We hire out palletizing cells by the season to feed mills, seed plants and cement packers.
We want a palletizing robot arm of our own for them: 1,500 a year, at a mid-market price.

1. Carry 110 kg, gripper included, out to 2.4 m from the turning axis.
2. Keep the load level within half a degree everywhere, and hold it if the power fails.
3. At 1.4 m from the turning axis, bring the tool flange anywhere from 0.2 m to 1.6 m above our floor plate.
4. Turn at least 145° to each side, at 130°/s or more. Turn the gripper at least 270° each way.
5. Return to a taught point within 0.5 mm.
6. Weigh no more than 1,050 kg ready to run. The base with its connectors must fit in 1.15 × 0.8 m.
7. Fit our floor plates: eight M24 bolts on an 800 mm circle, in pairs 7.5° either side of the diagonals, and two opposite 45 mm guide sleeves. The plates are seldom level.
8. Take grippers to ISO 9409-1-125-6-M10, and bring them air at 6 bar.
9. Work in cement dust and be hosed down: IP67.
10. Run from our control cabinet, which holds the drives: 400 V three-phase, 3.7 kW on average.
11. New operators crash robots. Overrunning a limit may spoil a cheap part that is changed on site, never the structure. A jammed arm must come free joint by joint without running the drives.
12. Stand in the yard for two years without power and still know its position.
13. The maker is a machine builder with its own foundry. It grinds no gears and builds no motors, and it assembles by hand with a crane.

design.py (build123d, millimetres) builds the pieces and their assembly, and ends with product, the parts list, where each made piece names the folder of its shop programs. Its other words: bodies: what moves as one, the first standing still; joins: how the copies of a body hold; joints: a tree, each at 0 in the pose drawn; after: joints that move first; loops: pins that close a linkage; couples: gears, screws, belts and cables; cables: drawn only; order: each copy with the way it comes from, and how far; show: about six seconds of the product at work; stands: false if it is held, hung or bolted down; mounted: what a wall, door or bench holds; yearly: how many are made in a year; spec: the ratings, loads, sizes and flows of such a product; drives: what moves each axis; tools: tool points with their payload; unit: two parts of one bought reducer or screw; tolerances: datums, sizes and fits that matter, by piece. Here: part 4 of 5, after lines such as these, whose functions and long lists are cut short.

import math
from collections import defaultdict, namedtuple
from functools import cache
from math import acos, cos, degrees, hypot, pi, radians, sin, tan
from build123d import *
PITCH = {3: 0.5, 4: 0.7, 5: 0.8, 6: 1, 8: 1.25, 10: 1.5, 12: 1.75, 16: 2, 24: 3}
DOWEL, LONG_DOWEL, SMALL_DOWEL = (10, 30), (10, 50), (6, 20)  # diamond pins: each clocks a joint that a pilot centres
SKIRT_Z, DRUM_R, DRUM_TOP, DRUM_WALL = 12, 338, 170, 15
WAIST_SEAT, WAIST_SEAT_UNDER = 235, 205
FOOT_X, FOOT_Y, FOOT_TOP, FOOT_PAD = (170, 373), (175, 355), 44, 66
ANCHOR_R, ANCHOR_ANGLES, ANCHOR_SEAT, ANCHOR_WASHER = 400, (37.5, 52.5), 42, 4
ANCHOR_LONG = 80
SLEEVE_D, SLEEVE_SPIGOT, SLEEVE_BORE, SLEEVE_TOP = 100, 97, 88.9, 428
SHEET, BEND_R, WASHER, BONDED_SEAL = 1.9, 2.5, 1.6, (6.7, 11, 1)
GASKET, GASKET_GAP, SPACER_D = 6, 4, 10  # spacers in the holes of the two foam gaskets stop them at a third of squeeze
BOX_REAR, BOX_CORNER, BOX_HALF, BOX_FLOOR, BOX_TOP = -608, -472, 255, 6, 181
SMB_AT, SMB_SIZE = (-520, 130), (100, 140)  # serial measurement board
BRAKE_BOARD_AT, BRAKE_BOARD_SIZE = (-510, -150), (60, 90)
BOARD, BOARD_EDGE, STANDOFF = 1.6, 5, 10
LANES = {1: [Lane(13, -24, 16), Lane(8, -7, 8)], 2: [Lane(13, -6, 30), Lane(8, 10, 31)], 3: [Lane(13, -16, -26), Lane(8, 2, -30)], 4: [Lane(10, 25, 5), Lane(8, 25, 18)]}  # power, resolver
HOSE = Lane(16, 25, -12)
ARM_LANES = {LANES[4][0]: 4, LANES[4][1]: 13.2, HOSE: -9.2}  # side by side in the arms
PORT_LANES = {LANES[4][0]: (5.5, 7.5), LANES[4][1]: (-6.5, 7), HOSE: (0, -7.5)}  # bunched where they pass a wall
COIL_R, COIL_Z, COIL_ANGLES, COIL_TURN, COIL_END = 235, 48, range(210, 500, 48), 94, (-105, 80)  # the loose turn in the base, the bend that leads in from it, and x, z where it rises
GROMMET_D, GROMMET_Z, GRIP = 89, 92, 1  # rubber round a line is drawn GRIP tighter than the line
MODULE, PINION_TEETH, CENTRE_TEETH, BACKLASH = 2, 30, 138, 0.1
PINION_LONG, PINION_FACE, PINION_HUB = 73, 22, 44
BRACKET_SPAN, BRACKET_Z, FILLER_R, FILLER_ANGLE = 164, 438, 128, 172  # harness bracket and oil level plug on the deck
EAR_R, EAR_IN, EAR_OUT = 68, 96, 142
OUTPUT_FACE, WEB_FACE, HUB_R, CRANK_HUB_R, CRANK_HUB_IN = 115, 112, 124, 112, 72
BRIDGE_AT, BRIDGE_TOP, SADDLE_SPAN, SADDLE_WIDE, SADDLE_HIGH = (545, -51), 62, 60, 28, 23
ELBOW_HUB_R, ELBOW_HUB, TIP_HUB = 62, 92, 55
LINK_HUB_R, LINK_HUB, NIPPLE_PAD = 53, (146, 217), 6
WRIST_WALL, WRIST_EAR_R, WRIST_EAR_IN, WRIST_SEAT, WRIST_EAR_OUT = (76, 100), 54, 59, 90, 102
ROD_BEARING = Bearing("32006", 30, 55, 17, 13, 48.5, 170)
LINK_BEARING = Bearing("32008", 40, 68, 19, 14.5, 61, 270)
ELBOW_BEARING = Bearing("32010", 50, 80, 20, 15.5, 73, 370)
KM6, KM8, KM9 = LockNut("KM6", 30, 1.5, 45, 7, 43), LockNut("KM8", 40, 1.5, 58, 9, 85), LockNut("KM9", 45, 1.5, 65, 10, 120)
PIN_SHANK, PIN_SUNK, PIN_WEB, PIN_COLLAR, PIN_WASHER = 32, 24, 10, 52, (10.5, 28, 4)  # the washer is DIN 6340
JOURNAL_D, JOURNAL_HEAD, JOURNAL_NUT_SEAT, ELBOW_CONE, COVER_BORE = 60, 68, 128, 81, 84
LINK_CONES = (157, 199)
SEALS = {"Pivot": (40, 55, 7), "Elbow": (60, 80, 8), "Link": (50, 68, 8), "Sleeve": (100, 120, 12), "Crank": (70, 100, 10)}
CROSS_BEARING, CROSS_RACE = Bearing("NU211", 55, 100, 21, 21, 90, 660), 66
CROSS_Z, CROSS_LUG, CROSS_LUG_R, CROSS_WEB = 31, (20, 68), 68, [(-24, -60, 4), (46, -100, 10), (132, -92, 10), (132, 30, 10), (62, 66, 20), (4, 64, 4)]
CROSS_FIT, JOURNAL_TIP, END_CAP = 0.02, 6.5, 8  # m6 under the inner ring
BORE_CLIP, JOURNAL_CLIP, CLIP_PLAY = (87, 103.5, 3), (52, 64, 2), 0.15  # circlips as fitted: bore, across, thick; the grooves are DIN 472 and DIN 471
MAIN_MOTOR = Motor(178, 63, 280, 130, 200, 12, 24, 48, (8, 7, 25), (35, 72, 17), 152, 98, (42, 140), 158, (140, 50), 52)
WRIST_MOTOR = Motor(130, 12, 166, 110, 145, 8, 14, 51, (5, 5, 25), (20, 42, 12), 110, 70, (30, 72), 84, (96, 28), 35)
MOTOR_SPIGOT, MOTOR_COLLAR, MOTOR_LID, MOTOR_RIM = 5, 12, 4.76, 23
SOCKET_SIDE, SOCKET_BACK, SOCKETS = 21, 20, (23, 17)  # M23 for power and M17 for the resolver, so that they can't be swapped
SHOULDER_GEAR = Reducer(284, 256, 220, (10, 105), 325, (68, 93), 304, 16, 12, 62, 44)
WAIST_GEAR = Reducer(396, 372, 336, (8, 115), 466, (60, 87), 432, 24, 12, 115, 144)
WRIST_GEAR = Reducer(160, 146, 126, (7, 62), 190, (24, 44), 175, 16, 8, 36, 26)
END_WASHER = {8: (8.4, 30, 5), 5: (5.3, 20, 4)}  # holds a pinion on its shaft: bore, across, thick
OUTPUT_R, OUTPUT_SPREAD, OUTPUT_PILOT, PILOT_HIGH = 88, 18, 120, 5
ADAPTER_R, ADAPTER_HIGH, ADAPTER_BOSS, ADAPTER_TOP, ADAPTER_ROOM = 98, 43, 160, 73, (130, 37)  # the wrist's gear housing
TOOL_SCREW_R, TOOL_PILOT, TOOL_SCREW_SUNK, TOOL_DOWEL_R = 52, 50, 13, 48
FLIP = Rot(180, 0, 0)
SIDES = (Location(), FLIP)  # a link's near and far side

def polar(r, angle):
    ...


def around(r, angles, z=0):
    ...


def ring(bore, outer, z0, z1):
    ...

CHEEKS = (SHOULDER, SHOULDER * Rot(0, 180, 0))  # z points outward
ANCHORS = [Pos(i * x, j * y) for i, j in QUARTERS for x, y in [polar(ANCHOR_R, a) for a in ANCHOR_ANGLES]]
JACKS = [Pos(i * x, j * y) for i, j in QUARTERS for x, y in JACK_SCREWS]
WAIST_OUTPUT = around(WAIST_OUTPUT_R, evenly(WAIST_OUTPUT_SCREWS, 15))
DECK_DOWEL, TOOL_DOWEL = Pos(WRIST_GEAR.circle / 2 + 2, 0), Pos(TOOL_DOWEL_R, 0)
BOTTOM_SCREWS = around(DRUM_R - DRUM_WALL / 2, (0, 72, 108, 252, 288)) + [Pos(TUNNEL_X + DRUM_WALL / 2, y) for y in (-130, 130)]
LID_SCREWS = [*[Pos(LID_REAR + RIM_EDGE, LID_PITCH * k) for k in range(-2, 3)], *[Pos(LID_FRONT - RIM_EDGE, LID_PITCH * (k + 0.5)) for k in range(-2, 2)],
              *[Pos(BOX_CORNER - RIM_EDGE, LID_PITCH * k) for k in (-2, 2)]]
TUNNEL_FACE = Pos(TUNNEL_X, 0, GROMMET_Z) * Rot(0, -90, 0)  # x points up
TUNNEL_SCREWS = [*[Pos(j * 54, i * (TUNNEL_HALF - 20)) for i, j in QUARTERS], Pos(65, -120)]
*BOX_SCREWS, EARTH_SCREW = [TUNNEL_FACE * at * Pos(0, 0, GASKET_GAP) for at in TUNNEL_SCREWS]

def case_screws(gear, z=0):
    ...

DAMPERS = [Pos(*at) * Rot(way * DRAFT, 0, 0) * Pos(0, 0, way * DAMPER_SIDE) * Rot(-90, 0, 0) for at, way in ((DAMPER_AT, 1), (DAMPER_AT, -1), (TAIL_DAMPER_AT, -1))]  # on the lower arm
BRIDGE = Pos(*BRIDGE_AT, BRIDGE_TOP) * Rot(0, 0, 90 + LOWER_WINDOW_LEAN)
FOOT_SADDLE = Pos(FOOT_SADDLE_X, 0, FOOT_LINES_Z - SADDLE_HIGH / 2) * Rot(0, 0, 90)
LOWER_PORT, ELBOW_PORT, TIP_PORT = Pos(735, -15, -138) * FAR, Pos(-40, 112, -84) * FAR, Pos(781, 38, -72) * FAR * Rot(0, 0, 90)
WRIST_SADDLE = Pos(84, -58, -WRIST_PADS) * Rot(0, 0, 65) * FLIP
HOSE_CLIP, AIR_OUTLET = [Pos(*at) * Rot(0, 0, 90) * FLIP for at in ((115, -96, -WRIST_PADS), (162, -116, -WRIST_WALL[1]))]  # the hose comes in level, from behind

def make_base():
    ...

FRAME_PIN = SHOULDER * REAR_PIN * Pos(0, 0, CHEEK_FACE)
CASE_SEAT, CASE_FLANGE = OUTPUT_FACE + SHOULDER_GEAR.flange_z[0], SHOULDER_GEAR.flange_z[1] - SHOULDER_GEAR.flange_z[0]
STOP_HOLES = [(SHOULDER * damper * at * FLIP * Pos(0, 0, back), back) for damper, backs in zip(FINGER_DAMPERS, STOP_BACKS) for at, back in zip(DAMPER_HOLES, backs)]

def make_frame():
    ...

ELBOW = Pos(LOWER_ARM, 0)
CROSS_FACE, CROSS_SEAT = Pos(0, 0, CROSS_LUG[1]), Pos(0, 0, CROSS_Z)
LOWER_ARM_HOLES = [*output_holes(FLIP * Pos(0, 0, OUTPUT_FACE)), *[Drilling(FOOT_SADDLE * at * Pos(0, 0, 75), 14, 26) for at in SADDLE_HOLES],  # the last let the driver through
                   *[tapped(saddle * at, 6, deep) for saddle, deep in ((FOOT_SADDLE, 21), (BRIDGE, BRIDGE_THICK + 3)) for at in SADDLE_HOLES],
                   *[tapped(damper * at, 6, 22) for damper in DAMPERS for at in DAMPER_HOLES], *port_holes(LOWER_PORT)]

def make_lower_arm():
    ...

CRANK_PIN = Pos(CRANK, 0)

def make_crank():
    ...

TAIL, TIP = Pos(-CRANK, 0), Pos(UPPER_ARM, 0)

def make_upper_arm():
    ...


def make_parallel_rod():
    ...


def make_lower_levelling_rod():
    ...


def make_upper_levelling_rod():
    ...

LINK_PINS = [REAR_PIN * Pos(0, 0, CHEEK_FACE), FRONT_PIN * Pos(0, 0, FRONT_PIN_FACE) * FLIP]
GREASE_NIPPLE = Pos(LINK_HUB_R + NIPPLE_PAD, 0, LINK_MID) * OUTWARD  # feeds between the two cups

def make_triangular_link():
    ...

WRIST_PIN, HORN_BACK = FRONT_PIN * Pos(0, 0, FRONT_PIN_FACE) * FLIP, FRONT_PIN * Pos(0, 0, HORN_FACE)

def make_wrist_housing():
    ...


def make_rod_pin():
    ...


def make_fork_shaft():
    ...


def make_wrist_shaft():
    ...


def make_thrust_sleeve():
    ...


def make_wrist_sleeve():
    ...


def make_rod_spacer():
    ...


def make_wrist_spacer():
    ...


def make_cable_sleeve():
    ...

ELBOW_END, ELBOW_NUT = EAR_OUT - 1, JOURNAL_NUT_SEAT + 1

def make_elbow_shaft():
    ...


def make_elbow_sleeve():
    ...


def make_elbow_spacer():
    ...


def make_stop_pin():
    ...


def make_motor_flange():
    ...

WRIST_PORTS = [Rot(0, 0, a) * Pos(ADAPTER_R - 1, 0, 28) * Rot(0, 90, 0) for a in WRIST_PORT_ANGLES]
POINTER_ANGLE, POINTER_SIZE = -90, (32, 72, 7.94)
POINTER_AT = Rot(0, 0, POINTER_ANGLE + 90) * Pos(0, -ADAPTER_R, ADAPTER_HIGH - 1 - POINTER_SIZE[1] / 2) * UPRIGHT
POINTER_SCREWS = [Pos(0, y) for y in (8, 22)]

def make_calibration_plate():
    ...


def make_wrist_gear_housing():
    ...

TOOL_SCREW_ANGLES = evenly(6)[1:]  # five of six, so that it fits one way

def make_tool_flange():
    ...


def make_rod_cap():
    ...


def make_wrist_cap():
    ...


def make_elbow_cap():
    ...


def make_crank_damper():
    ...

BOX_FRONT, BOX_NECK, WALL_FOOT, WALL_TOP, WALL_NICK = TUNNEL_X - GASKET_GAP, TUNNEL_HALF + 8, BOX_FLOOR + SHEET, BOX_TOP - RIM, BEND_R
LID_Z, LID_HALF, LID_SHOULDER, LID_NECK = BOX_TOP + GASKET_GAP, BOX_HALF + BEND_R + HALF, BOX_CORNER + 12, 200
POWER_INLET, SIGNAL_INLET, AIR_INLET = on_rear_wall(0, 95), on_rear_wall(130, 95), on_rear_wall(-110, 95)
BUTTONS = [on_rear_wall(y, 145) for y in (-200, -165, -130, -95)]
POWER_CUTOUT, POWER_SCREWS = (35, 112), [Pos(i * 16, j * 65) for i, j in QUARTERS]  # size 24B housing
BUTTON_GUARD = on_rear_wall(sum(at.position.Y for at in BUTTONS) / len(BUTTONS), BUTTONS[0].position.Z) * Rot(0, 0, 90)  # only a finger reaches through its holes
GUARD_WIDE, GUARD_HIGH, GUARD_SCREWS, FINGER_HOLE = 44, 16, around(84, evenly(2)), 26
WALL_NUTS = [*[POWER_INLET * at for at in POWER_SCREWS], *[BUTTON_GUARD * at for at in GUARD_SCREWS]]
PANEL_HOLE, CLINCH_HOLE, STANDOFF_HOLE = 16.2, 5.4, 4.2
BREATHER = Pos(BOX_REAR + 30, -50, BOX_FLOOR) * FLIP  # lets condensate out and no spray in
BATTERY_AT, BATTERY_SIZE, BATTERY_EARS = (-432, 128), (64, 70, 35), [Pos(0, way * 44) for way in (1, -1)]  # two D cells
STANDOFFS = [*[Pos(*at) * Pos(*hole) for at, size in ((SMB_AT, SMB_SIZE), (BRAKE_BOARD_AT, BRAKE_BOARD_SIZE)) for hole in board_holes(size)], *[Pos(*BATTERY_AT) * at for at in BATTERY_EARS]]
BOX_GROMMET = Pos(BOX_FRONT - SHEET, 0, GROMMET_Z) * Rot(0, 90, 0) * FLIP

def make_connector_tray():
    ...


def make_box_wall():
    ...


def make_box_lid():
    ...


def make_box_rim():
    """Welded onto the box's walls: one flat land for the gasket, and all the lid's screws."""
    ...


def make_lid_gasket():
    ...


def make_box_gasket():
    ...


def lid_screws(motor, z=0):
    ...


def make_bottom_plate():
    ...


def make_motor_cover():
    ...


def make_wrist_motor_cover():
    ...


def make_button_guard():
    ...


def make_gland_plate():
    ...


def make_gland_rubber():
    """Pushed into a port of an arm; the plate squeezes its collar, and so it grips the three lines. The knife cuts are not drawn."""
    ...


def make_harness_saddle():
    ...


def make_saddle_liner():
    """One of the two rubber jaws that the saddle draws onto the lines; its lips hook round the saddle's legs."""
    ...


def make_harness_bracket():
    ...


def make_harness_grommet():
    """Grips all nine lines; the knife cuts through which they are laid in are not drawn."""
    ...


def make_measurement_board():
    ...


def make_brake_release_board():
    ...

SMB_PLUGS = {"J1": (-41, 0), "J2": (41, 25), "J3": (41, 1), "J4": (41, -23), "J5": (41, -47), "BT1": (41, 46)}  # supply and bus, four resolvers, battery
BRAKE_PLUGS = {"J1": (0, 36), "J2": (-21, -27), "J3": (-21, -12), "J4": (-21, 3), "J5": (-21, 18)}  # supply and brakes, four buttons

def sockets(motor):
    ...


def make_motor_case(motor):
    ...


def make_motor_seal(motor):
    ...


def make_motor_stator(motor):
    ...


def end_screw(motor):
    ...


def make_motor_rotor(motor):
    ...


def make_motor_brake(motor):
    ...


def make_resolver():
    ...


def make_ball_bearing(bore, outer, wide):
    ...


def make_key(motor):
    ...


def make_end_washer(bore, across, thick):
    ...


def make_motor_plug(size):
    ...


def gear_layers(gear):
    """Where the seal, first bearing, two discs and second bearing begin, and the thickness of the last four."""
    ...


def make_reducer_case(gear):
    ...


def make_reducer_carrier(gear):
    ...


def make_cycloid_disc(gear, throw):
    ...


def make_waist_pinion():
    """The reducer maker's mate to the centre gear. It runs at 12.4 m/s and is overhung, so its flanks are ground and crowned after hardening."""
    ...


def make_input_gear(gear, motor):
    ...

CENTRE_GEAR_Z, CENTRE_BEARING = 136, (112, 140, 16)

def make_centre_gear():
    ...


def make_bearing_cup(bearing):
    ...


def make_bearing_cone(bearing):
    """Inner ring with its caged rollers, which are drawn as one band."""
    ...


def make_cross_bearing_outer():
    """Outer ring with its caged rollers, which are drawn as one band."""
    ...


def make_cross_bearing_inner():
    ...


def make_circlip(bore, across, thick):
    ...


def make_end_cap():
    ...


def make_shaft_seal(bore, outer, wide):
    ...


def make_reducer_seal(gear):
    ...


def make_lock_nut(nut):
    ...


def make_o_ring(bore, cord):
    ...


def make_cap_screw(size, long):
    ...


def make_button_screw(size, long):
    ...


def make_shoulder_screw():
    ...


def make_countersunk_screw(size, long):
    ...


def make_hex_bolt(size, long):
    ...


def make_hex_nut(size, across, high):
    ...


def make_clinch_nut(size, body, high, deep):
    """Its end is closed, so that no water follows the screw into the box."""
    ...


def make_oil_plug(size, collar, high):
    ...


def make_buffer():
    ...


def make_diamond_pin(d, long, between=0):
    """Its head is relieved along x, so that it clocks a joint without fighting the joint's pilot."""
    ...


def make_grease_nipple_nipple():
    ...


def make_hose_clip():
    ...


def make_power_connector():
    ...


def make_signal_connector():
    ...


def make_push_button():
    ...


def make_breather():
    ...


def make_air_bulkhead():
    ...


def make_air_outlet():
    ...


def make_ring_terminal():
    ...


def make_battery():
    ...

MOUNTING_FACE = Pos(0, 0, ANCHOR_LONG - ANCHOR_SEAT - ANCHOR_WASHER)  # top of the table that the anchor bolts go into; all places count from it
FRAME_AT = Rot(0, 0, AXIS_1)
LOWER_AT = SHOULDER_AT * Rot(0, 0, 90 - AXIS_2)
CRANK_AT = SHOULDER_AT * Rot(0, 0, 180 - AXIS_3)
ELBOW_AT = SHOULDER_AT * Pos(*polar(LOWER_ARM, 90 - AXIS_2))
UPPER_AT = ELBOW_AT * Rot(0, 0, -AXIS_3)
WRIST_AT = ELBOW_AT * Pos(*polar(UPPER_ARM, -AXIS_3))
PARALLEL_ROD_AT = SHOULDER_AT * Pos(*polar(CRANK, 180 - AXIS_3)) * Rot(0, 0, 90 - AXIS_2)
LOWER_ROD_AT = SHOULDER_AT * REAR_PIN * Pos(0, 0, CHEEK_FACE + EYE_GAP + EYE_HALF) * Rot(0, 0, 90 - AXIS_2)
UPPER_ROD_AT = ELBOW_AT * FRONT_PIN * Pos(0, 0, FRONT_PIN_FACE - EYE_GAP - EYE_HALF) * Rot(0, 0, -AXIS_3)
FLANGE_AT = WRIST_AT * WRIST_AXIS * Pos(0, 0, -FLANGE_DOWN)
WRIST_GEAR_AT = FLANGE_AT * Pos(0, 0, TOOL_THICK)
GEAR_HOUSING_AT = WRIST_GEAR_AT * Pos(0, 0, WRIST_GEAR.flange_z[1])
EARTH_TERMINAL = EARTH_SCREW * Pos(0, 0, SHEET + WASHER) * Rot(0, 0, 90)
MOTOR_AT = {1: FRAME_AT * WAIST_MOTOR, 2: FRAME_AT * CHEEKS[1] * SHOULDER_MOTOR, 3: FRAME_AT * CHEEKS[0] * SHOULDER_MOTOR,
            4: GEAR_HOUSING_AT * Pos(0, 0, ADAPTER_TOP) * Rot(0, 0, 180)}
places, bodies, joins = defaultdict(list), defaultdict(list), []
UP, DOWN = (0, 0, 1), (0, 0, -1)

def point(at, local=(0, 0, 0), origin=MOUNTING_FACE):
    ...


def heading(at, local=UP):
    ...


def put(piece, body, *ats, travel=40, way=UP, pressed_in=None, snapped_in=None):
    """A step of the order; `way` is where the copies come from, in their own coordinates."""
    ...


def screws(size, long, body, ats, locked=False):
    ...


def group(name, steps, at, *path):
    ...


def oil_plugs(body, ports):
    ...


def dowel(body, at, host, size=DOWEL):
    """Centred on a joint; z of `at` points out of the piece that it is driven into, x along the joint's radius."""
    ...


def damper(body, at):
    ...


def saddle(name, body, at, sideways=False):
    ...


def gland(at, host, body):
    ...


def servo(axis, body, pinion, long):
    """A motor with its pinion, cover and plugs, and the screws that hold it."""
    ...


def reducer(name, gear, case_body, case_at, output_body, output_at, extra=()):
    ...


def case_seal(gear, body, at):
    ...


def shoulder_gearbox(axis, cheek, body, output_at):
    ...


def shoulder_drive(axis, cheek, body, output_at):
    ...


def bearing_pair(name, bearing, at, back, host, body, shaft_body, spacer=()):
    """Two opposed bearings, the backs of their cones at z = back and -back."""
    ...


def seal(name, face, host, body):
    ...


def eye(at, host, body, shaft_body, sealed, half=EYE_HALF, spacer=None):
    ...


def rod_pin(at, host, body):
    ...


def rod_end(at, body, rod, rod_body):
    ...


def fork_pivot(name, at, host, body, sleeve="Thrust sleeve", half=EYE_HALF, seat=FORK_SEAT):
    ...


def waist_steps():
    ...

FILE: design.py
def shoulder_steps():
    """Lower arm and crank are joined on the bench and hang between the cheeks while the reducers go in; that of axis 3 centres itself on the crank, within its spigot's play."""
    drives = [(2, CHEEKS[1], "lower arm", LOWER_AT * FLIP * Pos(0, 0, OUTPUT_FACE)), (3, CHEEKS[0], "crank", CRANK_AT * Pos(0, 0, OUTPUT_FACE))]
    host, seat, journal = "Lower arm-1", LOWER_AT * CROSS_SEAT, CRANK_AT * CROSS_SEAT
    crank = [put("Crank", "crank", CRANK_AT), put("Cross bearing inner ring", "crank", journal, way=DOWN, pressed_in="Crank-1"), put("Journal circlip", "crank", journal * FLIP, snapped_in="Crank-1")]
    arm = [put("Lower arm", "lower arm", LOWER_AT), *saddle("foot saddle", "lower arm", LOWER_AT * FOOT_SADDLE, sideways=True), *saddle("window saddle", "lower arm", LOWER_AT * BRIDGE),
           *gland(LOWER_AT * LOWER_PORT, host, "lower arm"), *[step for at in DAMPERS for step in damper("lower arm", LOWER_AT * at)],
           put("End cap", "lower arm", LOWER_AT * Pos(0, 0, CROSS_LUG[0] + 1), travel=60, pressed_in=host), put("Cross bearing outer ring", "lower arm", seat, pressed_in=host),
           put("Bore circlip", "lower arm", seat * Pos(0, 0, CROSS_BEARING.wide), snapped_in=host), seal("Crank seal", LOWER_AT * CROSS_FACE, host, "lower arm"),
           *group("crank", crank, CRANK_AT, (0, 0, 60))]
    return [*group("lower arm", arm, LOWER_AT, (500, 180, 0)), *[step for drive in drives for step in (*shoulder_gearbox(*drive), *shoulder_drive(*drive))],
            *servo(1, "frame", "Waist pinion", PINION_LONG)]


def elbow_steps():
    spacer = [put("Elbow spacer", "lower arm", ELBOW_AT, way=DOWN, travel=160)]
    arm = [put("Upper arm", "upper arm", UPPER_AT), *bearing_pair("Elbow", ELBOW_BEARING, ELBOW_AT, ELBOW_CONE, "Upper arm-1", "upper arm", "lower arm", spacer),
           *gland(UPPER_AT * ELBOW_PORT, "Upper arm-1", "upper arm"), *gland(UPPER_AT * TIP_PORT, "Upper arm-1", "upper arm"),
           *[seal("Elbow seal", ELBOW_AT * side * Pos(0, 0, ELBOW_HUB), "Upper arm-1", "upper arm") for side in SIDES], *eye(WRIST_AT, "Upper arm-1", "upper arm", "wrist", SIDES, TIP_HUB, "Wrist spacer")]
    rod = [put("Parallel rod", "parallel rod", PARALLEL_ROD_AT), *eye(PARALLEL_ROD_AT, "Parallel rod-1", "parallel rod", "crank", SIDES, spacer="Rod spacer"),
           *eye(UPPER_AT * TAIL, "Parallel rod-1", "parallel rod", "upper arm", SIDES, spacer="Rod spacer")]
    return [*group("upper arm", arm, LOWER_AT, (200, 0, 0)), put("Elbow shaft", "lower arm", ELBOW_AT, travel=290, pressed_in="Lower arm-1"),
            put("Elbow sleeve", "lower arm", ELBOW_AT * FLIP * Pos(0, 0, ELBOW_CONE), travel=70, pressed_in="Lower arm-1"),
            put("Lock nut KM9", "lower arm", ELBOW_AT * FLIP * Pos(0, 0, ELBOW_NUT)),
            put("Elbow cap", "lower arm", ELBOW_AT * FLIP * Pos(0, 0, EAR_OUT), snapped_in="Lower arm-1"),
            *group("parallel rod", rod, CRANK_AT, (200, 0, 0)), *fork_pivot("Fork shaft", CRANK_AT * CRANK_PIN, "Crank-1", "crank"),
            *fork_pivot("Fork shaft", UPPER_AT * TAIL, "Upper arm-1", "upper arm")]


def wrist_steps():
    gearbox = [reducer("Wrist", WRIST_GEAR, "wrist", WRIST_GEAR_AT, "flange", WRIST_GEAR_AT), case_seal(WRIST_GEAR, "wrist", WRIST_GEAR_AT),
               put("Wrist gear housing", "wrist", GEAR_HOUSING_AT, travel=50), *oil_plugs("wrist", [GEAR_HOUSING_AT * port for port in WRIST_PORTS]),
               *oil_plugs("flange", [WRIST_GEAR_AT * FLIP * Pos(0, 0, PILOT_HIGH)]), dowel("flange", WRIST_GEAR_AT * TOOL_DOWEL * FLIP, "Wrist reducer carrier-1"),
               dowel("wrist", GEAR_HOUSING_AT * DECK_DOWEL * Pos(0, 0, ADAPTER_HIGH), "Wrist gear housing-1", SMALL_DOWEL)]
    wrist = [put("Wrist housing", "wrist", WRIST_AT), *group("gearbox 4", gearbox, FLANGE_AT, (0, 0, -120)),
             screws(8, 80, "wrist", [WRIST_GEAR_AT * hole * FLIP for hole in case_screws(WRIST_GEAR, WRIST_GEAR.flange_z[0])]),
             put("Tool flange", "flange", FLANGE_AT, way=DOWN), screws(12, 35, "flange", [FLANGE_AT * hole * FLIP for hole in around(TOOL_SCREW_R, TOOL_SCREW_ANGLES, TOOL_SCREW_SUNK)]),
             *servo(4, "wrist", "Wrist input gear", WRIST_MOTOR.reach - MOTOR_COLLAR + 1), *rod_pin(WRIST_AT * WRIST_PIN, "Wrist housing-1", "wrist"),
             put("Rod cap", "wrist", WRIST_AT * HORN_BACK, snapped_in="Wrist housing-1"), *saddle("wrist saddle", "wrist", WRIST_AT * WRIST_SADDLE),
             put("Hose clip", "wrist", WRIST_AT * HOSE_CLIP), screws(6, 12, "wrist", [WRIST_AT * HOSE_CLIP * Pos(0, 0, SHEET)], locked=True),
             put("Air outlet", "wrist", WRIST_AT * AIR_OUTLET), put("Calibration plate", "wrist", GEAR_HOUSING_AT * POINTER_AT),
             put("Cover screw", "wrist", *[GEAR_HOUSING_AT * POINTER_AT * at * Pos(0, 0, POINTER_SIZE[2]) for at in POINTER_SCREWS])]
    return [*group("wrist", wrist, WRIST_AT, (200, 0, 0)), *fork_pivot("Wrist shaft", WRIST_AT, "Wrist housing-1", "wrist", "Wrist sleeve", TIP_HUB, WRIST_SEAT),
            *[put("Wrist cap", "wrist", WRIST_AT * side * Pos(0, 0, WRIST_EAR_OUT), snapped_in="Wrist housing-1") for side in SIDES]]


def levelling_steps():
    host, lower, upper = "Triangular link-1", "Lower levelling rod-1", "Upper levelling rod-1"
    rear, front = [ELBOW_AT * at for at in LINK_PINS]
    link = [put("Triangular link", "link", ELBOW_AT),
            *bearing_pair("Link", LINK_BEARING, ELBOW_AT * Pos(0, 0, sum(LINK_CONES) / 2), (LINK_CONES[1] - LINK_CONES[0]) / 2, host, "link", "lower arm"),
            seal("Link seal", ELBOW_AT * Pos(0, 0, LINK_HUB[0]) * FLIP, host, "link"), *rod_pin(rear, host, "link"), *rod_pin(front, host, "link"), put("Grease nipple", "link", ELBOW_AT * GREASE_NIPPLE)]
    lower_rod = [put("Lower levelling rod", "lower rod", LOWER_ROD_AT), *eye(LOWER_ROD_AT, lower, "lower rod", "frame", SIDES[1:]), *eye(LOWER_ROD_AT * ELBOW, lower, "lower rod", "link", SIDES[1:])]
    upper_rod = [put("Upper levelling rod", "upper rod", UPPER_ROD_AT), *eye(UPPER_ROD_AT, upper, "upper rod", "link", SIDES[:1]), *eye(UPPER_ROD_AT * TIP, upper, "upper rod", "wrist", SIDES[:1])]
    return [*group("link", link, ELBOW_AT, (0, 0, 140)), put("Lock nut KM8", "lower arm", ELBOW_AT * Pos(0, 0, LINK_CONES[1])),
            put("Elbow cap", "link", ELBOW_AT * Pos(0, 0, LINK_HUB[1]), snapped_in=host),
            *group("lower rod", lower_rod, ELBOW_AT, (0, 0, 70)), *rod_end(FRAME_AT * FRAME_PIN, "frame", lower, "lower rod"), *rod_end(rear, "link", lower, "lower rod"),
            *group("upper rod", upper_rod, ELBOW_AT, (0, 0, -57), (0, 150, 0)), *rod_end(front, "link", upper, "upper rod"), *rod_end(WRIST_AT * WRIST_PIN, "wrist", upper, "upper rod")]


def gasket(name, face, holes):
    return [put(name, "base", face * Pos(0, 0, (GASKET_GAP - GASKET) / 2)), put("Gasket spacer", "base", *[face * at for at in holes])]


def box_steps():
    tray, behind, deck, inside = "Connector tray-1", Pos(0, 0, -SHEET) * FLIP, BOX_FLOOR + STANDOFF, Pos(0, 0, SHEET)
    earth, lid = EARTH_TERMINAL * Pos(0, 0, 1), [at * Pos(0, 0, LID_Z + SHEET) for at in LID_SCREWS]
    steps = [put("Bottom plate", "base", Pos(0, 0, SKIRT_Z - SHEET), way=DOWN), screws(6, 12, "base", [at * Pos(0, 0, SKIRT_Z - SHEET) * FLIP for at in BOTTOM_SCREWS], locked=True)]
    joins.extend([["Box wall-1", tray, "weld"], ["Box rim-1", tray, "weld"], ["Box rim-1", "Box wall-1", "weld"]])  # TIG, tight along the floor, both rear corners and the rim
    box = [put("Connector tray", "base", Location()), put("Clinch nut M4", "base", *[at * behind for at in WALL_NUTS], pressed_in=tray),
           put("Standoff", "base", *[at * Pos(0, 0, BOX_FLOOR) for at in STANDOFFS], way=DOWN, pressed_in=tray), put("Box wall", "base", Location(), travel=180),
           put("Box rim", "base", Pos(0, 0, WALL_TOP)), put("Breather drain", "base", BREATHER), put("Panel nut", "base", BREATHER * behind)]
    return [*steps, *gasket("Box gasket", TUNNEL_FACE, TUNNEL_SCREWS), *group("connector box", box, Location(), (-60, 0, 0)),
            {**screws(6, 16, "base", [at * inside for at in BOX_SCREWS], locked=True), "travel": 60},
            put("Harness grommet", "base", BOX_GROMMET, pressed_in="Box wall-1"),  # both grommets are squeezed into their holes and catch behind a bead
            put("Washer M6", "base", EARTH_SCREW * inside), put("Earth terminal", "base", EARTH_TERMINAL), put("Earth lock washer", "base", earth), put("Earth screw", "base", earth * Pos(0, 0, 1.6)),
            put("Measurement board", "base", Pos(*SMB_AT, deck)), put("Brake release board", "base", Pos(*BRAKE_BOARD_AT, deck)), put("Backup battery", "base", Pos(*BATTERY_AT, deck)),
            screws(3, 8, "base", [at * Pos(0, 0, deck + BOARD) for at in STANDOFFS]),
            put("Power connector", "base", POWER_INLET), screws(4, 10, "base", [POWER_INLET * at * Pos(0, 0, 4) for at in POWER_SCREWS], locked=True),
            put("Signal connector", "base", SIGNAL_INLET), put("Air bulkhead", "base", AIR_INLET), put("Brake release button", "base", *BUTTONS),
            put("Panel nut", "base", *[at * behind for at in (SIGNAL_INLET, AIR_INLET, *BUTTONS)]),
            put("Button guard", "base", BUTTON_GUARD), screws(4, 10, "base", [BUTTON_GUARD * at * inside for at in GUARD_SCREWS], locked=True),
            *gasket("Lid gasket", Pos(0, 0, BOX_TOP), LID_SCREWS), put("Box lid", "base", Location()),
            put("Bonded seal", "base", *lid), put("Lid screw", "base", *[at * Pos(0, 0, BONDED_SEAL[2]) for at in lid], travel=14)]


def anchoring_steps():
    for foot in range(0, len(JACKS), 2):
        jacks, anchors = JACKS[foot:foot + 2], ANCHORS[foot:foot + 2]
        yield put("Levelling nut", "base", *[at * Pos(0, 0, FOOT_TOP) for at in jacks])
        yield put("Levelling screw", "base", *[at * Pos(0, 0, 90) for at in jacks], travel=92)
        yield put("Anchor washer", "base", *[at * Pos(0, 0, ANCHOR_SEAT) for at in anchors], travel=220)
        yield put("Anchor bolt", "base", *[at * Pos(0, 0, ANCHOR_SEAT + ANCHOR_WASHER) for at in anchors], travel=260)


order = [*waist_steps(), *shoulder_steps(), *elbow_steps(), *wrist_steps(), *levelling_steps(), *box_steps(), *anchoring_steps()]


def placed(piece, shape):
    return [MOUNTING_FACE * at * shape for at in places[piece]]


if __name__ == "__main__":
    assembly = Compound(children=[
        *placed("Base", make_base()),  # Base
        *placed("Frame", make_frame()),  # Frame
        *placed("Lower arm", make_lower_arm()),  # Lower arm
        *placed("Crank", make_crank()),  # Crank
        *placed("Upper arm", make_upper_arm()),  # Upper arm
        *placed("Parallel rod", make_parallel_rod()),  # Parallel rod
        *placed("Lower levelling rod", make_lower_levelling_rod()),  # Lower levelling rod
        *placed("Upper levelling rod", make_upper_levelling_rod()),  # Upper levelling rod
        *placed("Triangular link", make_triangular_link()),  # Triangular link
        *placed("Wrist housing", make_wrist_housing()),  # Wrist housing
        *placed("Motor flange", make_motor_flange()),  # Motor flange
        *placed("Wrist gear housing", make_wrist_gear_housing()),  # Wrist gear housing
        *placed("Tool flange", make_tool_flange()),  # Tool flange
        *placed("Rod pin", make_rod_pin()),  # Rod pin
        *placed("Fork shaft", make_fork_shaft()),  # Fork shaft
        *placed("Wrist shaft", make_wrist_shaft()),  # Wrist shaft
        *placed("Thrust sleeve", make_thrust_sleeve()),  # Thrust sleeve
        *placed("Wrist sleeve", make_wrist_sleeve()),  # Wrist sleeve

        *placed("Rod spacer", make_rod_spacer()),  # Rod spacer
        *placed("Wrist spacer", make_wrist_spacer()),  # Wrist spacer
        *placed("Elbow shaft", make_elbow_shaft()),  # Elbow shaft
        *placed("Elbow sleeve", make_elbow_sleeve()),  # Elbow sleeve
        *placed("Elbow spacer", make_elbow_spacer()),  # Elbow spacer
        *placed("Cable sleeve", make_cable_sleeve()),  # Cable sleeve
        *placed("Stop pin", make_stop_pin()),  # Stop pin
        *placed("Rod cap", make_rod_cap()),  # Rod cap
        *placed("Wrist cap", make_wrist_cap()),  # Wrist cap
        *placed("Elbow cap", make_elbow_cap()),  # Elbow cap
        *placed("Crank damper", make_crank_damper()),  # Crank damper
        *placed("Connector tray", make_connector_tray()),  # Connector tray
        *placed("Box wall", make_box_wall()),  # Box wall
        *placed("Box rim", make_box_rim()),  # Box rim
        *placed("Box gasket", make_box_gasket()),  # Box gasket
        *placed("Box lid", make_box_lid()),  # Box lid
        *placed("Lid gasket", make_lid_gasket()),  # Lid gasket
        *placed("Bottom plate", make_bottom_plate()),  # Bottom plate
        *placed("Harness saddle", make_harness_saddle()),  # Harness saddle
        *placed("Saddle liner", make_saddle_liner()),  # Saddle liner
        *placed("Harness bracket", make_harness_bracket()),  # Harness bracket
        *placed("Harness grommet", make_harness_grommet()),  # Harness grommet
        *placed("Gland rubber", make_gland_rubber()),  # Gland rubber
        *placed("Gland plate", make_gland_plate()),  # Gland plate
        *placed("Button guard", make_button_guard()),  # Button guard
        *placed("Calibration plate", make_calibration_plate()),  # Calibration plate
        *placed("Motor cover", make_motor_cover()),  # Motor cover
        *placed("Wrist motor cover", make_wrist_motor_cover()),  # Wrist motor cover
        *placed("Measurement board", make_measurement_board()),  # Measurement board
        *placed("Brake release board", make_brake_release_board()),  # Brake release board
        *placed("Motor case", make_motor_case(MAIN_MOTOR)),  # Motor case
        *placed("Motor stator", make_motor_stator(MAIN_MOTOR)),  # Motor stator
        *placed("Motor rotor", make_motor_rotor(MAIN_MOTOR)),  # Motor rotor
        *placed("Motor brake", make_motor_brake(MAIN_MOTOR)),  # Motor brake
        *placed("Motor bearing", make_ball_bearing(*MAIN_MOTOR.bearing)),  # Motor bearing
        *placed("Motor seal", make_motor_seal(MAIN_MOTOR)),  # Motor seal
        *placed("Motor resolver", make_resolver()),  # Motor resolver
        *placed("Motor key", make_key(MAIN_MOTOR)),  # Motor key
        *placed("Wrist motor case", make_motor_case(WRIST_MOTOR)),  # Wrist motor case
        *placed("Wrist motor stator", make_motor_stator(WRIST_MOTOR)),  # Wrist motor stator
        *placed("Wrist motor rotor", make_motor_rotor(WRIST_MOTOR)),  # Wrist motor rotor
        *placed("Wrist motor brake", make_motor_brake(WRIST_MOTOR)),  # Wrist motor brake
        *placed("Wrist motor bearing", make_ball_bearing(*WRIST_MOTOR.bearing)),  # Wrist motor bearing
        *placed("Wrist motor seal", make_motor_seal(WRIST_MOTOR)),  # Wrist motor seal
        *placed("Wrist motor resolver", make_resolver()),  # Wrist motor resolver
        *placed("Wrist motor key", make_key(WRIST_MOTOR)),  # Wrist motor key
        *placed("Motor washer", make_end_washer(*END_WASHER[8])),  # Motor washer
        *placed("Wrist motor washer", make_end_washer(*END_WASHER[5])),  # Wrist motor washer
        *placed("Motor plug", make_motor_plug(SOCKETS[0])),  # Motor plug
        *placed("Resolver plug", make_motor_plug(SOCKETS[1])),  # Resolver plug
        *placed("Waist reducer case", make_reducer_case(WAIST_GEAR)),  # Waist reducer case
        *placed("Waist reducer carrier", make_reducer_carrier(WAIST_GEAR)),  # Waist reducer carrier
        *placed("Waist reducer seal", make_reducer_seal(WAIST_GEAR)),  # Waist reducer seal
        *placed("Waist main bearing", make_ball_bearing(WAIST_GEAR.carrier, WAIST_GEAR.inner, gear_layers(WAIST_GEAR)[1])),  # Waist main bearing
        *placed("Waist cycloid disc A", make_cycloid_disc(WAIST_GEAR, 1.5)),  # Waist cycloid disc A
        *placed("Waist cycloid disc B", make_cycloid_disc(WAIST_GEAR, -1.5)),  # Waist cycloid disc B
        *placed("Shoulder reducer case", make_reducer_case(SHOULDER_GEAR)),  # Shoulder reducer case
        *placed("Shoulder reducer carrier", make_reducer_carrier(SHOULDER_GEAR)),  # Shoulder reducer carrier
        *placed("Shoulder reducer seal", make_reducer_seal(SHOULDER_GEAR)),  # Shoulder reducer seal
        *placed("Shoulder main bearing", make_ball_bearing(SHOULDER_GEAR.carrier, SHOULDER_GEAR.inner, gear_layers(SHOULDER_GEAR)[1])),  # Shoulder main bearing
        *placed("Shoulder cycloid disc A", make_cycloid_disc(SHOULDER_GEAR, 1.5)),  # Shoulder cycloid disc A
        *placed("Shoulder cycloid disc B", make_cycloid_disc(SHOULDER_GEAR, -1.5)),  # Shoulder cycloid disc B
        *placed("Wrist reducer case", make_reducer_case(WRIST_GEAR)),  # Wrist reducer case
        *placed("Wrist reducer carrier", make_reducer_carrier(WRIST_GEAR)),  # Wrist reducer carrier
        *placed("Wrist reducer seal", make_reducer_seal(WRIST_GEAR)),  # Wrist reducer seal
        *placed("Wrist main bearing", make_ball_bearing(WRIST_GEAR.carrier, WRIST_GEAR.inner, gear_layers(WRIST_GEAR)[1])),  # Wrist main bearing
        *placed("Wrist cycloid disc A", make_cycloid_disc(WRIST_GEAR, 1.5)),  # Wrist cycloid disc A
        *placed("Wrist cycloid disc B", make_cycloid_disc(WRIST_GEAR, -1.5)),  # Wrist cycloid disc B
        *placed("Shoulder input gear", make_input_gear(SHOULDER_GEAR, MAIN_MOTOR)),  # Shoulder input gear
        *placed("Wrist input gear", make_input_gear(WRIST_GEAR, WRIST_MOTOR)),  # Wrist input gear
        *placed("Waist pinion", make_waist_pinion()),  # Waist pinion
        *placed("Centre gear", make_centre_gear()),  # Centre gear
        *placed("Centre gear bearing", make_ball_bearing(*CENTRE_BEARING)),  # Centre gear bearing
        *placed("Pivot bearing cup", make_bearing_cup(ROD_BEARING)),  # Pivot bearing cup
        *placed("Pivot bearing cone", make_bearing_cone(ROD_BEARING)),  # Pivot bearing cone
        *placed("Elbow bearing cup", make_bearing_cup(ELBOW_BEARING)),  # Elbow bearing cup
        *placed("Elbow bearing cone", make_bearing_cone(ELBOW_BEARING)),  # Elbow bearing cone
        *placed("Link bearing cup", make_bearing_cup(LINK_BEARING)),  # Link bearing cup
        *placed("Link bearing cone", make_bearing_cone(LINK_BEARING)),  # Link bearing cone
        *placed("Cross bearing outer ring", make_cross_bearing_outer()),  # Cross bearing outer ring
        *placed("Cross bearing inner ring", make_cross_bearing_inner()),  # Cross bearing inner ring
        *placed("Bore circlip", make_circlip(*BORE_CLIP)),  # Bore circlip
        *placed("Journal circlip", make_circlip(*JOURNAL_CLIP)),  # Journal circlip
        *placed("End cap", make_end_cap()),  # End cap
        *placed("Crank seal", make_shaft_seal(*SEALS["Crank"])),  # Crank seal
        *placed("Pivot seal", make_shaft_seal(*SEALS["Pivot"])),  # Pivot seal
        *placed("Elbow seal", make_shaft_seal(*SEALS["Elbow"])),  # Elbow seal
        *placed("Link seal", make_shaft_seal(*SEALS["Link"])),  # Link seal
        *placed("Sleeve seal", make_shaft_seal(*SEALS["Sleeve"])),  # Sleeve seal
        *placed("Lock nut KM6", make_lock_nut(KM6)),  # Lock nut KM6
        *placed("Lock nut KM8", make_lock_nut(KM8)),  # Lock nut KM8
        *placed("Lock nut KM9", make_lock_nut(KM9)),  # Lock nut KM9
        *placed("O-ring 94x2", make_o_ring(94, 2)),  # O-ring 94x2
        *placed("O-ring 116x2", make_o_ring(116, 2)),  # O-ring 116x2
        *placed("O-ring 151x2", make_o_ring(151, 2)),  # O-ring 151x2
        *placed("O-ring 137x3", make_o_ring(137, 3)),  # O-ring 137x3
        *placed("O-ring 204x3", make_o_ring(204, 3)),  # O-ring 204x3
        *placed("O-ring 230x3", make_o_ring(230, 3)),  # O-ring 230x3
        *placed("O-ring 267x3", make_o_ring(267, 3)),  # O-ring 267x3
        *placed("O-ring 403x3", make_o_ring(403, 3)),  # O-ring 403x3
        *placed("Screw M3x8", make_cap_screw(3, 8)),  # Screw M3x8
        *placed("Thread-locked screw M4x10", make_cap_screw(4, 10)),  # Thread-locked screw M4x10
        *placed("Lid screw", make_button_screw(6, 12)),  # Lid screw
        *placed("Screw M8x12", make_cap_screw(8, 12)),  # Screw M8x12
        *placed("Screw M8x30", make_cap_screw(8, 30)),  # Screw M8x30
        *placed("Screw M8x80", make_cap_screw(8, 80)),  # Screw M8x80
        *placed("Screw M12x150", make_cap_screw(12, 150)),  # Screw M12x150
        *placed("Screw M12x35", make_cap_screw(12, 35)),  # Screw M12x35
        *placed("Screw M12x45", make_cap_screw(12, 45)),  # Screw M12x45
        *placed("Screw M12x70", make_cap_screw(12, 70)),  # Screw M12x70
        *placed("Screw M12x80", make_cap_screw(12, 80)),  # Screw M12x80
        *placed("Screw M16x50", make_cap_screw(16, 50)),  # Screw M16x50
        *placed("Screw M16x130", make_cap_screw(16, 130)),  # Screw M16x130
        *placed("Thread-locked screw M5x16", make_cap_screw(5, 16)),  # Thread-locked screw M5x16
        *placed("Thread-locked screw M8x25", make_cap_screw(8, 25)),  # Thread-locked screw M8x25
        *placed("Thread-locked screw M8x60", make_cap_screw(8, 60)),  # Thread-locked screw M8x60
        *placed("Thread-locked screw M6x12", make_cap_screw(6, 12)),  # Thread-locked screw M6x12
        *placed("Thread-locked screw M6x16", make_cap_screw(6, 16)),  # Thread-locked screw M6x16
        *placed("Thread-locked screw M10x30", make_cap_screw(10, 30)),  # Thread-locked screw M10x30
        *placed("Pin washer", make_end_washer(*PIN_WASHER)),  # Pin washer
        *placed("Diamond pin 6x20", make_diamond_pin(*SMALL_DOWEL)),  # Diamond pin 6x20
        *placed("Diamond pin 10x30", make_diamond_pin(*DOWEL)),  # Diamond pin 10x30
        *placed("Diamond pin 10x50", make_diamond_pin(*LONG_DOWEL, CASE_FLANGE)),  # Diamond pin 10x50
        *placed("Thread-locked shoulder screw", make_shoulder_screw()),  # Thread-locked shoulder screw
        *placed("Cover screw", make_countersunk_screw(5, 16)),  # Cover screw
        *placed("Anchor bolt", make_hex_bolt(24, ANCHOR_LONG)),  # Anchor bolt
        *placed("Anchor washer", ring(25, 44, 0, ANCHOR_WASHER)),  # Anchor washer
        *placed("Levelling screw", make_hex_bolt(12, 90)),  # Levelling screw
        *placed("Levelling nut", make_hex_nut(12, 18, 10.8)),  # Levelling nut
        *placed("Panel nut", make_hex_nut(16, 19, 2.8)),  # Panel nut
        *placed("Washer M6", ring(6.4, 12, 0, WASHER)),  # Washer M6
        *placed("Gasket spacer", ring(6.4, SPACER_D, 0, GASKET_GAP)),  # Gasket spacer
        *placed("Bonded seal", make_end_washer(*BONDED_SEAL)),  # Bonded seal
        *placed("Breather drain", make_breather()),  # Breather drain
        *placed("Earth terminal", make_ring_terminal()),  # Earth terminal
        *placed("Earth lock washer", ring(6.1, 11.8, 0, 1.6)),  # Earth lock washer
        *placed("Earth screw", make_cap_screw(6, 20)),  # Earth screw
        *placed("Clinch nut M4", make_clinch_nut(4, 7.9, 11.2, 8)),  # Clinch nut M4
        *placed("Standoff", ring(3, STANDOFF_HOLE, 0, STANDOFF)),  # Standoff
        *placed("Oil plug", make_oil_plug(12, 17, 3)),  # Oil plug
        *placed("Sealing ring", ring(12.2, 15.5, 0, 1.5)),  # Sealing ring
        *placed("Drain plug", make_oil_plug(16, 28, 20)),  # Drain plug
        *placed("Filler coupling", make_oil_plug(16, 22, 36)),  # Filler coupling
        *placed("Buffer", make_buffer()),  # Buffer
        *placed("Power connector", make_power_connector()),  # Power connector
        *placed("Signal connector", make_signal_connector()),  # Signal connector
        *placed("Air bulkhead", make_air_bulkhead()),  # Air bulkhead
        *placed("Air outlet", make_air_outlet()),  # Air outlet
        *placed("Hose clip", make_hose_clip()),  # Hose clip
        *placed("Grease nipple", make_grease_nipple_nipple()),  # Grease nipple
        *placed("Brake release button", make_push_button()),  # Brake release button
        *placed("Backup battery", make_battery()),  # Backup battery
    ])


# ================================================================ harness
LINKS = {"base": Location(), "frame": FRAME_AT, "lower arm": LOWER_AT, "upper arm": UPPER_AT, "wrist": WRIST_AT}
PLUG_TOP = BOX_FLOOR + STANDOFF + BOARD


def via(body, where, way):
    return [body, point(LINKS[body], where), heading(LINKS[body], Vector(way).normalized())]


def lead(body, at, z, way):
    return [body, point(at, (0, 0, z)), heading(at, way)]


def on_board(board, plug, way):
    return via("base", (board[0] + plug[0], board[1] + plug[1], PLUG_TOP), way)


def up_the_waist(lane):
    """From the grommet in the box, once round the base and up to the grommet on the frame.

    The lines lie untied, so that 1.8 m or more of each take the twist of axis 1: 90 degrees a metre, half of what robot cable and robot hose bear.
    """
    _, x, y = lane
    way = [*[Pos(along, 0, GROMMET_Z) for along in (BOX_FRONT - 8, BOX_FRONT + 10)], *[Pos(*polar(COIL_R, a), COIL_Z) * Rot(0, 0, a + 90) for a in COIL_ANGLES],
           Pos(COIL_END[0] - COIL_TURN, COIL_TURN, COIL_Z) * Rot(0, 0, -90), Pos(COIL_END[0], 0, COIL_END[1])]
    return [*[lead("base", at * Pos(0, y), -x, (1, 0, 0)) for at in way], via("base", (x, y, WAIST_SEAT_UNDER - 8), UP),
            *[via("frame", (x, y, z), UP) for z in (SLEEVE_TOP + 2, BRACKET_Z + 9)]]


def to_motor(axis, socket):
    motor = WRIST_MOTOR if axis == 4 else MAIN_MOTOR
    return lead("wrist" if axis == 4 else "frame", MOTOR_AT[axis] * sockets(motor)[socket], 44, DOWN)


def to_waist_motor(k):
    return [via("frame", (50 + 16 * k, 104, 540), (0.15, 1, 0.3)), via("frame", (48 + 16 * k, 270, 570), (-0.1, 1, 0.4)), via("frame", (-10 - 16 * k, 365 + 20 * k, 660), (-0.7, 0, 0.7)), to_motor(1, k)]


def to_shoulder_motor(axis, k):
    """Low over the floor, under the sweep of the arm's heel and the crank's finger."""
    s = -1 if axis == 3 else 1
    lane = k if axis == 3 else 1 - k
    return [via("frame", (LANES[axis][k].x + 56, s * (52 - 14 * lane), 498 - 4 * k), (1, 0.25 * s, 0)), via("frame", (225, s * (88 - 16 * lane), 470), (1, 0.25 * s, 0)),
            via("frame", (290 + 18 * lane, s * 180, 478), (0.15, s, 0.05)), via("frame", (270 + 22 * lane, s * 400, 478 + 16 * lane), (-0.25, s, 0)), to_motor(axis, k)]


def through_saddle(body, at, lane, way=-1):
    return [lead(body, LINKS[body] * at * Pos(ARM_LANES[lane], way * along), SADDLE_HIGH / 2, (0, way, 0)) for along in (-20, 20)]


def through_gland(body, at, lane, way):
    """Out of an arm if `way` is 1, into it if it is -1."""
    return [lead(body, LINKS[body] * at * Pos(*PORT_LANES[lane]), z, (0, 0, way)) for z in (-26, 14)[::way]]


def along_the_arms(lane):
    """Three lines from the frame to the tip of the upper arm. Nothing slides: inside the arms they lie still, and at each joint a free length bends between two clamps.

    At the shoulder it runs in a slack bow through the axis to a clamp beyond it; at the elbow it stands as an arch on the far side.
    """
    side, (ahead, up) = ARM_LANES[lane], PORT_LANES[lane]
    return [via("frame", (71 - side / 2, lane.y + 2, 590), (0.8, 0, 1)), via("frame", (188 - side * 0.8, lane.y / 5 + 9, 688 + side / 2), (1, 0, 0.7)),
            *through_saddle("lower arm", FOOT_SADDLE, lane), via("lower arm", (290, side - 42, 12), (1, -0.15, 0.25)),
            *through_saddle("lower arm", BRIDGE, lane), via("lower arm", (690, side - 28, 0), (0.7, 0.15, -0.7)), *through_gland("lower arm", LOWER_PORT, lane, 1),
            via("lower arm", (880, 32 + 1.8 * up, -265 - ahead), (1, 0.32, 0)), *through_gland("upper arm", ELBOW_PORT, lane, -1),
            via("upper arm", (30, 106 + side, 16), (1, 0, 0.1)), via("upper arm", (380, 76 + side, 22), (1, -0.12, 0)), via("upper arm", (704, 44 + side, 22), (1, -0.1, -0.05)),
            *through_gland("upper arm", TIP_PORT, lane, 1)]


def to_wrist_motor(k):
    """Past the wrist's axis, so that the free length stays the same."""
    return [via("upper arm", (890, 37, -201 + 22 * k), (1, -0.15, 0)), *through_saddle("wrist", WRIST_SADDLE, LANES[4][k], 1),
            via("wrist", (196 - 26 * k, -72 + 14 * k, -185), (0.7, 0.45, -0.55)), via("wrist", (236 - 40 * k, -8, -212), (0.15, 1, 0.1)), to_motor(4, k)]


def motor_lines(axis):
    """The power cable and the resolver cable of one axis."""
    resolver = LANES[axis][1]
    starts = [[lead("base", POWER_INLET * Pos(0, {1: 14, 2: 40, 3: -34, 4: -12}[axis]), -14, DOWN)],
              [on_board(SMB_AT, SMB_PLUGS[f"J{axis + 1}"], UP), via("base", (-452, resolver.y + 38, GROMMET_Z - resolver.x - (14 if axis == 1 else 8)), (0.5, -1, 0.3))]]
    for k, lane in enumerate(LANES[axis]):
        rest = to_waist_motor(k) if axis == 1 else [*along_the_arms(lane), *to_wrist_motor(k)] if axis == 4 else to_shoulder_motor(axis, k)
        yield {"d": lane.d, "finish": "black rubber", "through": [*starts[k], *up_the_waist(lane), *rest]}


# Polyurethane push-lock hose for 10 bar, made for torsion in robots; it grips its barbs without clips.
# Its loop at the wrist stays above the tool face in every pose, and ends at the outlet; the gripper's own hose, which hangs on from there, is left off
AIR_HOSE = [lead("base", AIR_INLET, -17, DOWN), lead("base", AIR_INLET, -36, DOWN), *up_the_waist(HOSE), *along_the_arms(HOSE),
            via("upper arm", (806, -20, -208), (0.48, -0.72, -0.5)), via("wrist", (-130, -100, -218), (0.75, -0.6, 0.28)), via("wrist", (-10, -136, -156), (0.9, 0.08, 0.42)),
            *[lead("wrist", WRIST_AT * AIR_OUTLET * Pos(0, -behind), 22, (0, 1, 0)) for behind in (56, 12)]]
EARTH_WIRE = [lead("base", POWER_INLET * Pos(11, -50), -14, DOWN), via("base", (-470, -24, 152), (1, 0, 0.2)), ["base", point(EARTH_TERMINAL, (26.5, 0, 2.8)), heading(EARTH_TERMINAL, (-1, 0, 0))]]
BOX_LEADS = [(6, [lead("base", SIGNAL_INLET, -18, DOWN), on_board(SMB_AT, SMB_PLUGS["J1"], DOWN)]),
             *[(1.6, [via("base", (BATTERY_AT[0] + 6 * pole, BATTERY_AT[1] + 20, BOX_FLOOR + STANDOFF + BATTERY_SIZE[2]), UP), via("base", (-458 + 2 * pole, 162 + 2 * pole, 74), (-1, 0.7, 0)),
                      on_board(SMB_AT, (SMB_PLUGS["BT1"][0], SMB_PLUGS["BT1"][1] + 1.25 * pole), DOWN)]) for pole in (-1, 1)],
             (6, [lead("base", POWER_INLET * Pos(-10, -48), -14, DOWN), via("base", (-540, -80, 68), (1, -1, -0.3)), on_board(BRAKE_BOARD_AT, BRAKE_PLUGS["J1"], DOWN)]),
             *[(3, [lead("base", at, -26, DOWN), on_board(BRAKE_BOARD_AT, BRAKE_PLUGS[f"J{k}"], DOWN)]) for k, at in enumerate(BUTTONS, 2)]]

# ================================================================ product
# The iron is grade 80-55-06, but the crank's is alloyed and austempered to a yield of at least 600 MPa. The 42CrMo4 comes as tempered bar, and cap screws are class 12.9.
WHITE, IRON, ALLOY, STEEL, STAINLESS = "#e9e8e1 paint", "ductile iron", "aluminium A356", "alloy steel 42CrMo4", "stainless steel 304"


def made(material, finish, *names):
    return {name: {"folder": name.lower().replace(" ", "_"), "material": material, "finish": finish} for name in names}


def bought(name, material, finish, grams, threads=()):
    return {"bought": name, "material": material, "finish": finish, "grams": grams, **({"threads": list(threads)} if threads else {})}


def thread(at, d, z0, z1, pitch=None, male=False):
    return {"male": male, "d": d, "pitch": pitch or PITCH[d], "from": point(at, (0, 0, z0), Location()), "to": point(at, (0, 0, z1), Location())}


def motor_pieces(name, motor, unit, grams):
    case = [*[thread(at, 5, 0, -12) for at in lid_screws(motor, motor.long)], *[thread(at, d, 0, 12, 1, True) for at, d in zip(sockets(motor), SOCKETS)]]
    rotor = [thread(Pos(0, 0, -motor.reach), end_screw(motor), 0, 3 * end_screw(motor))]
    parts = [("case", "aluminium", WHITE, case), ("stator", "electrical steel and copper", "copper", ()), ("rotor", "steel", "ground steel", rotor),
             ("bearing", "bearing steel 100Cr6", "ground steel", ()), ("brake", "steel", "blackened steel", ()), ("resolver", "steel and copper", "zinc steel", ()), ("seal", "rubber", "black rubber", ())]
    key = "parallel key DIN6885 A {} x {} x {}, steel C45".format(*motor.key)
    return {**{f"{name} {part}": bought(unit, material, finish, g, threads) for (part, material, finish, threads), g in zip(parts, grams)},
            f"{name} key": bought(key, "steel C45", "steel", motor.key[0] * motor.key[1] // 5)}


def reducer_pieces(name, unit, grams, **threads):
    parts = [("reducer case", "steel", WHITE), ("reducer carrier", "steel", "ground steel"), ("reducer seal", "rubber", "black rubber"), ("main bearing", "bearing steel 100Cr6", "ground steel"),
             ("cycloid disc A", "bearing steel 100Cr6", "blackened steel"), ("cycloid disc B", "bearing steel 100Cr6", "blackened steel")]
    return {f"{name} {part}": bought(unit, material, finish, g, threads.get(part.split()[-1], ())) for (part, material, finish), g in zip(parts, grams)}


WAIST_UNIT = "hollow cycloidal reducer, size 320C, 35.6 to 1, 3136 N m, with angular contact main bearings for 20580 N m"
SHOULDER_UNIT = "cycloidal reducer, size 320E, 185 to 1, 3136 N m, with angular contact main bearings for 7056 N m"
WRIST_UNIT = "cycloidal reducer, size 40E, 57 to 1, 412 N m, with angular contact main bearings for 1666 N m"
pieces = {
    **made(IRON, WHITE, "Base", "Frame", "Lower arm", "Crank", "Upper arm", "Parallel rod", "Motor flange", "Triangular link", "Wrist housing"),
    **made(ALLOY, WHITE, "Lower levelling rod", "Upper levelling rod", "Wrist gear housing"),
    **made(STEEL, "ground steel", "Rod pin", "Fork shaft", "Wrist shaft", "Thrust sleeve", "Wrist sleeve", "Rod spacer", "Wrist spacer", "Elbow shaft", "Elbow sleeve", "Elbow spacer"),
    **made(STEEL, "blackened steel", "Tool flange"), **made(STEEL, WHITE, "Stop pin"), **made("structural steel S355", "steel", "Cable sleeve"),
    **made("PA6", "#e9e8e1 plastic", "Rod cap", "Wrist cap", "Elbow cap"),
    **made("rubber NBR", "#dddcd2 plastic", "Crank damper"),
    **made("foam", "black rubber", "Lid gasket", "Box gasket"),  # closed-cell EPDM
    **made("rubber NBR", "black rubber", "Harness grommet", "Saddle liner", "Gland rubber"),
    **made(STAINLESS, "stainless steel", "Connector tray", "Box wall", "Box rim", "Box lid", "Harness saddle", "Harness bracket", "Gland plate", "Button guard"),
    **made("galvanised steel DX51D", "zinc steel", "Bottom plate"),
    **made("aluminium 5052-H32", WHITE, "Motor cover", "Wrist motor cover", "Calibration plate"), **made("FR4", "green plastic", "Measurement board", "Brake release board"),
    **motor_pieces("Motor", MAIN_MOTOR, "AC servo motor 400 V 4.5 kW, 22 N m, 4000 rpm, with FKM shaft seal, resolver, thermistor and 24 V brake 32 N m", (5200, 8600, 6300, 290, 3600, 220, 14)),
    **motor_pieces("Wrist motor", WRIST_MOTOR, "AC servo motor 400 V 1.5 kW, 6.5 N m, 4000 rpm, with FKM shaft seal, resolver, thermistor and 24 V brake 8 N m", (1900, 2300, 1500, 70, 1100, 220, 8)),
    **reducer_pieces("Waist", WAIST_UNIT, (20000, 33000, 200, 2400, 7500, 7500), carrier=[thread(at, 16, 0, 26) for at in WAIST_OUTPUT]),
    **reducer_pieces("Shoulder", SHOULDER_UNIT, (11800, 19500, 120, 1600, 4500, 4500)),
    **reducer_pieces("Wrist", WRIST_UNIT, (2600, 4200, 30, 250, 900, 900),
                     carrier=[*[thread(at, 12, 0, 22) for at in around(TOOL_SCREW_R, TOOL_SCREW_ANGLES)], thread(Location(), 12, -PILOT_HIGH, 10, 1.5)]),
    "Centre gear": bought(WAIST_UNIT, "case-hardening steel 16MnCr5", "ground steel", 7500), "Centre gear bearing": bought(WAIST_UNIT, "bearing steel 100Cr6", "ground steel", 500),
    "Waist pinion": bought(f"input gear for reducer size 320C, module {MODULE}, {PINION_TEETH} teeth, case-hardened 60 HRC, flanks ground and crowned to ISO 1328 grade 5, "
                           f"bore {MAIN_MOTOR.shaft} H6 with keyway", "case-hardening steel 16MnCr5", "ground steel", 820),
    "Shoulder input gear": bought(SHOULDER_UNIT, "case-hardening steel 16MnCr5", "ground steel", 300), "Wrist input gear": bought(WRIST_UNIT, "case-hardening steel 16MnCr5", "ground steel", 110),
    **{f"{name} bearing {part}": bought(f"taper roller bearing {b.name}, {b.bore} x {b.outer} x {b.wide}", "bearing steel 100Cr6", "ground steel", round(share * b.grams))
       for name, b in (("Pivot", ROD_BEARING), ("Elbow", ELBOW_BEARING), ("Link", LINK_BEARING)) for part, share in (("cup", 0.33), ("cone", 0.67))},
    **{f"Cross bearing {part} ring": bought("cylindrical roller bearing {} E, {} x {} x {}".format(*CROSS_BEARING), "bearing steel 100Cr6", "ground steel", round(share * CROSS_BEARING.grams))
       for part, share in (("outer", 0.75), ("inner", 0.25))},
    "Bore circlip": bought(f"bore circlip DIN 472 {CROSS_BEARING.outer} x {BORE_CLIP[2]}, groove {BORE_CLIP[1]} x {BORE_CLIP[2] + CLIP_PLAY}", "spring steel", "blackened steel", 43),
    "Journal circlip": bought(f"shaft circlip {CROSS_BEARING.bore} x {JOURNAL_CLIP[2]}, inverted, for DIN 471 groove {JOURNAL_CLIP[0]} x {JOURNAL_CLIP[2] + CLIP_PLAY}", "spring steel", "blackened steel", 11),
    "End cap": bought(f"sealing end cap {CROSS_BEARING.abutment} x {END_CAP}, nbr on a steel cup", "rubber", "black rubber", 60),
    **{f"{name} seal": bought("rotary shaft seal {} x {} x {}, type A, nbr".format(*size), "rubber", "black rubber", size[0] // 2) for name, size in SEALS.items()},
    **{f"Lock nut {n.name}": bought(f"bearing lock nut {n.name}, M{n.d}x{n.pitch}, set with thread lock", "steel C45", "steel", n.grams, [thread(Location(), n.d, 0, n.wide, n.pitch)]) for n in (KM6, KM8, KM9)},
    **{name: {"bought": name.replace("Screw", "ISO4762").replace("O-ring", "ORING")} for name in places if name.startswith(("Screw", "O-ring"))},
    **{f"Screw {size}": {"bought": f"ISO4762 {size}", "finish": WHITE} for size in ("M12x80", "M12x70", "M12x45", "M8x80", "M8x30", "M8x12")},
    **{name: {"bought": "ISO4762 " + name.split()[-1]} for name in places if name.startswith("Thread-locked screw")},
    "Thread-locked screw M10x30": {"bought": "ISO4762 M10x30", "finish": WHITE},
    "Pin washer": bought("heavy washer DIN 6340 M10, {} x {} x {}, hardened steel".format(*PIN_WASHER), "steel", "zinc steel", 17),
    **{f"Diamond pin {d}x{long}": bought(f"diamond locating pin {d} x {long}, shank s6, head d6, hardened steel", "steel", "ground steel", d * d * long // 180) for d, long in (SMALL_DOWEL, DOWEL, LONG_DOWEL)},
    "Thread-locked shoulder screw": bought("shoulder screw 8 x 10, M6, ISO 7379, 12.9", "alloy steel 12.9", "blackened steel", 11, [thread(Location(), 6, -2.6, -11, male=True)]),
    "Cover screw": {"bought": "ISO10642 M5x16", "finish": WHITE}, "Anchor washer": {"bought": "ISO7089 M24"},
    "Anchor bolt": {"bought": f"ISO4017 M24x{ANCHOR_LONG}"}, "Levelling screw": {"bought": "ISO4017 M12x90"}, "Levelling nut": {"bought": "ISO4032 M12"},
    "Washer M6": {"bought": "ISO7089 M6"}, "Earth screw": {"bought": "ISO4762 M6x20"}, "Earth terminal": bought("tinned copper ring cable lug for M6, crimped on 6 mm2 wire", "copper, tinned", "tin", 2),
    "Earth lock washer": bought("spring lock washer M6, DIN 127 B, 6.1 x 11.8 x 1.6", "spring steel", "zinc steel", 1),
    "Clinch nut M4": bought("blind self-clinching nut M4, closed end, hardened for stainless sheet", "stainless steel 420", "stainless steel", 3, [thread(Location(), 4, -0.9, 8)]),
    "Standoff": {"bought": "STANDOFF M3x10"}, "Lid screw": {"bought": "ISO7380 M6x12", "finish": "stainless steel"},
    "Gasket spacer": bought(f"round spacer M6 x {GASKET_GAP}, bore 6.4, outside {SPACER_D}, stainless steel", STAINLESS, "stainless steel", 1.5),
    "Bonded seal": bought("bonded seal M6, {} x {} x {}, nitrile in a stainless ring".format(*BONDED_SEAL), STAINLESS, "stainless steel", 0.4),
    "Breather drain": bought("breather drain M16x1.5 with seal and one-way membrane, IP67", STAINLESS, "stainless steel", 20, [thread(Location(), 16, 0, -10, 1.5, True)]),
    "Motor washer": bought("heavy shaft end washer M8, 30 x 5, hardened steel", "steel", "blackened steel", 25),
    "Wrist motor washer": bought("heavy shaft end washer M5, 20 x 4, hardened steel", "steel", "blackened steel", 9),
    "Panel nut": bought("hex lock nut M16x1.5, 19 across flats, 2.8 high", "brass", "nickel", 3, [thread(Location(), 16, 0, 2.8, 1.5)]),
    "Oil plug": bought("screw plug DIN908 M12x1.5, steel, hexagon socket 6", "mild steel S235", WHITE, 13, [thread(Location(), 12, 0, -12, 1.5, True)]),
    "Sealing ring": bought("flat sealing ring DIN 7603 12 x 15.5 x 1.5, copper, for M12", "copper", "copper", 1),
    "Drain plug": bought("oil drain coupling M16x1.5, taper thread with sealant, with dust cap", "steel", "black plastic", 60, [thread(Location(), 16, 0, -12, 1.5, True)]),
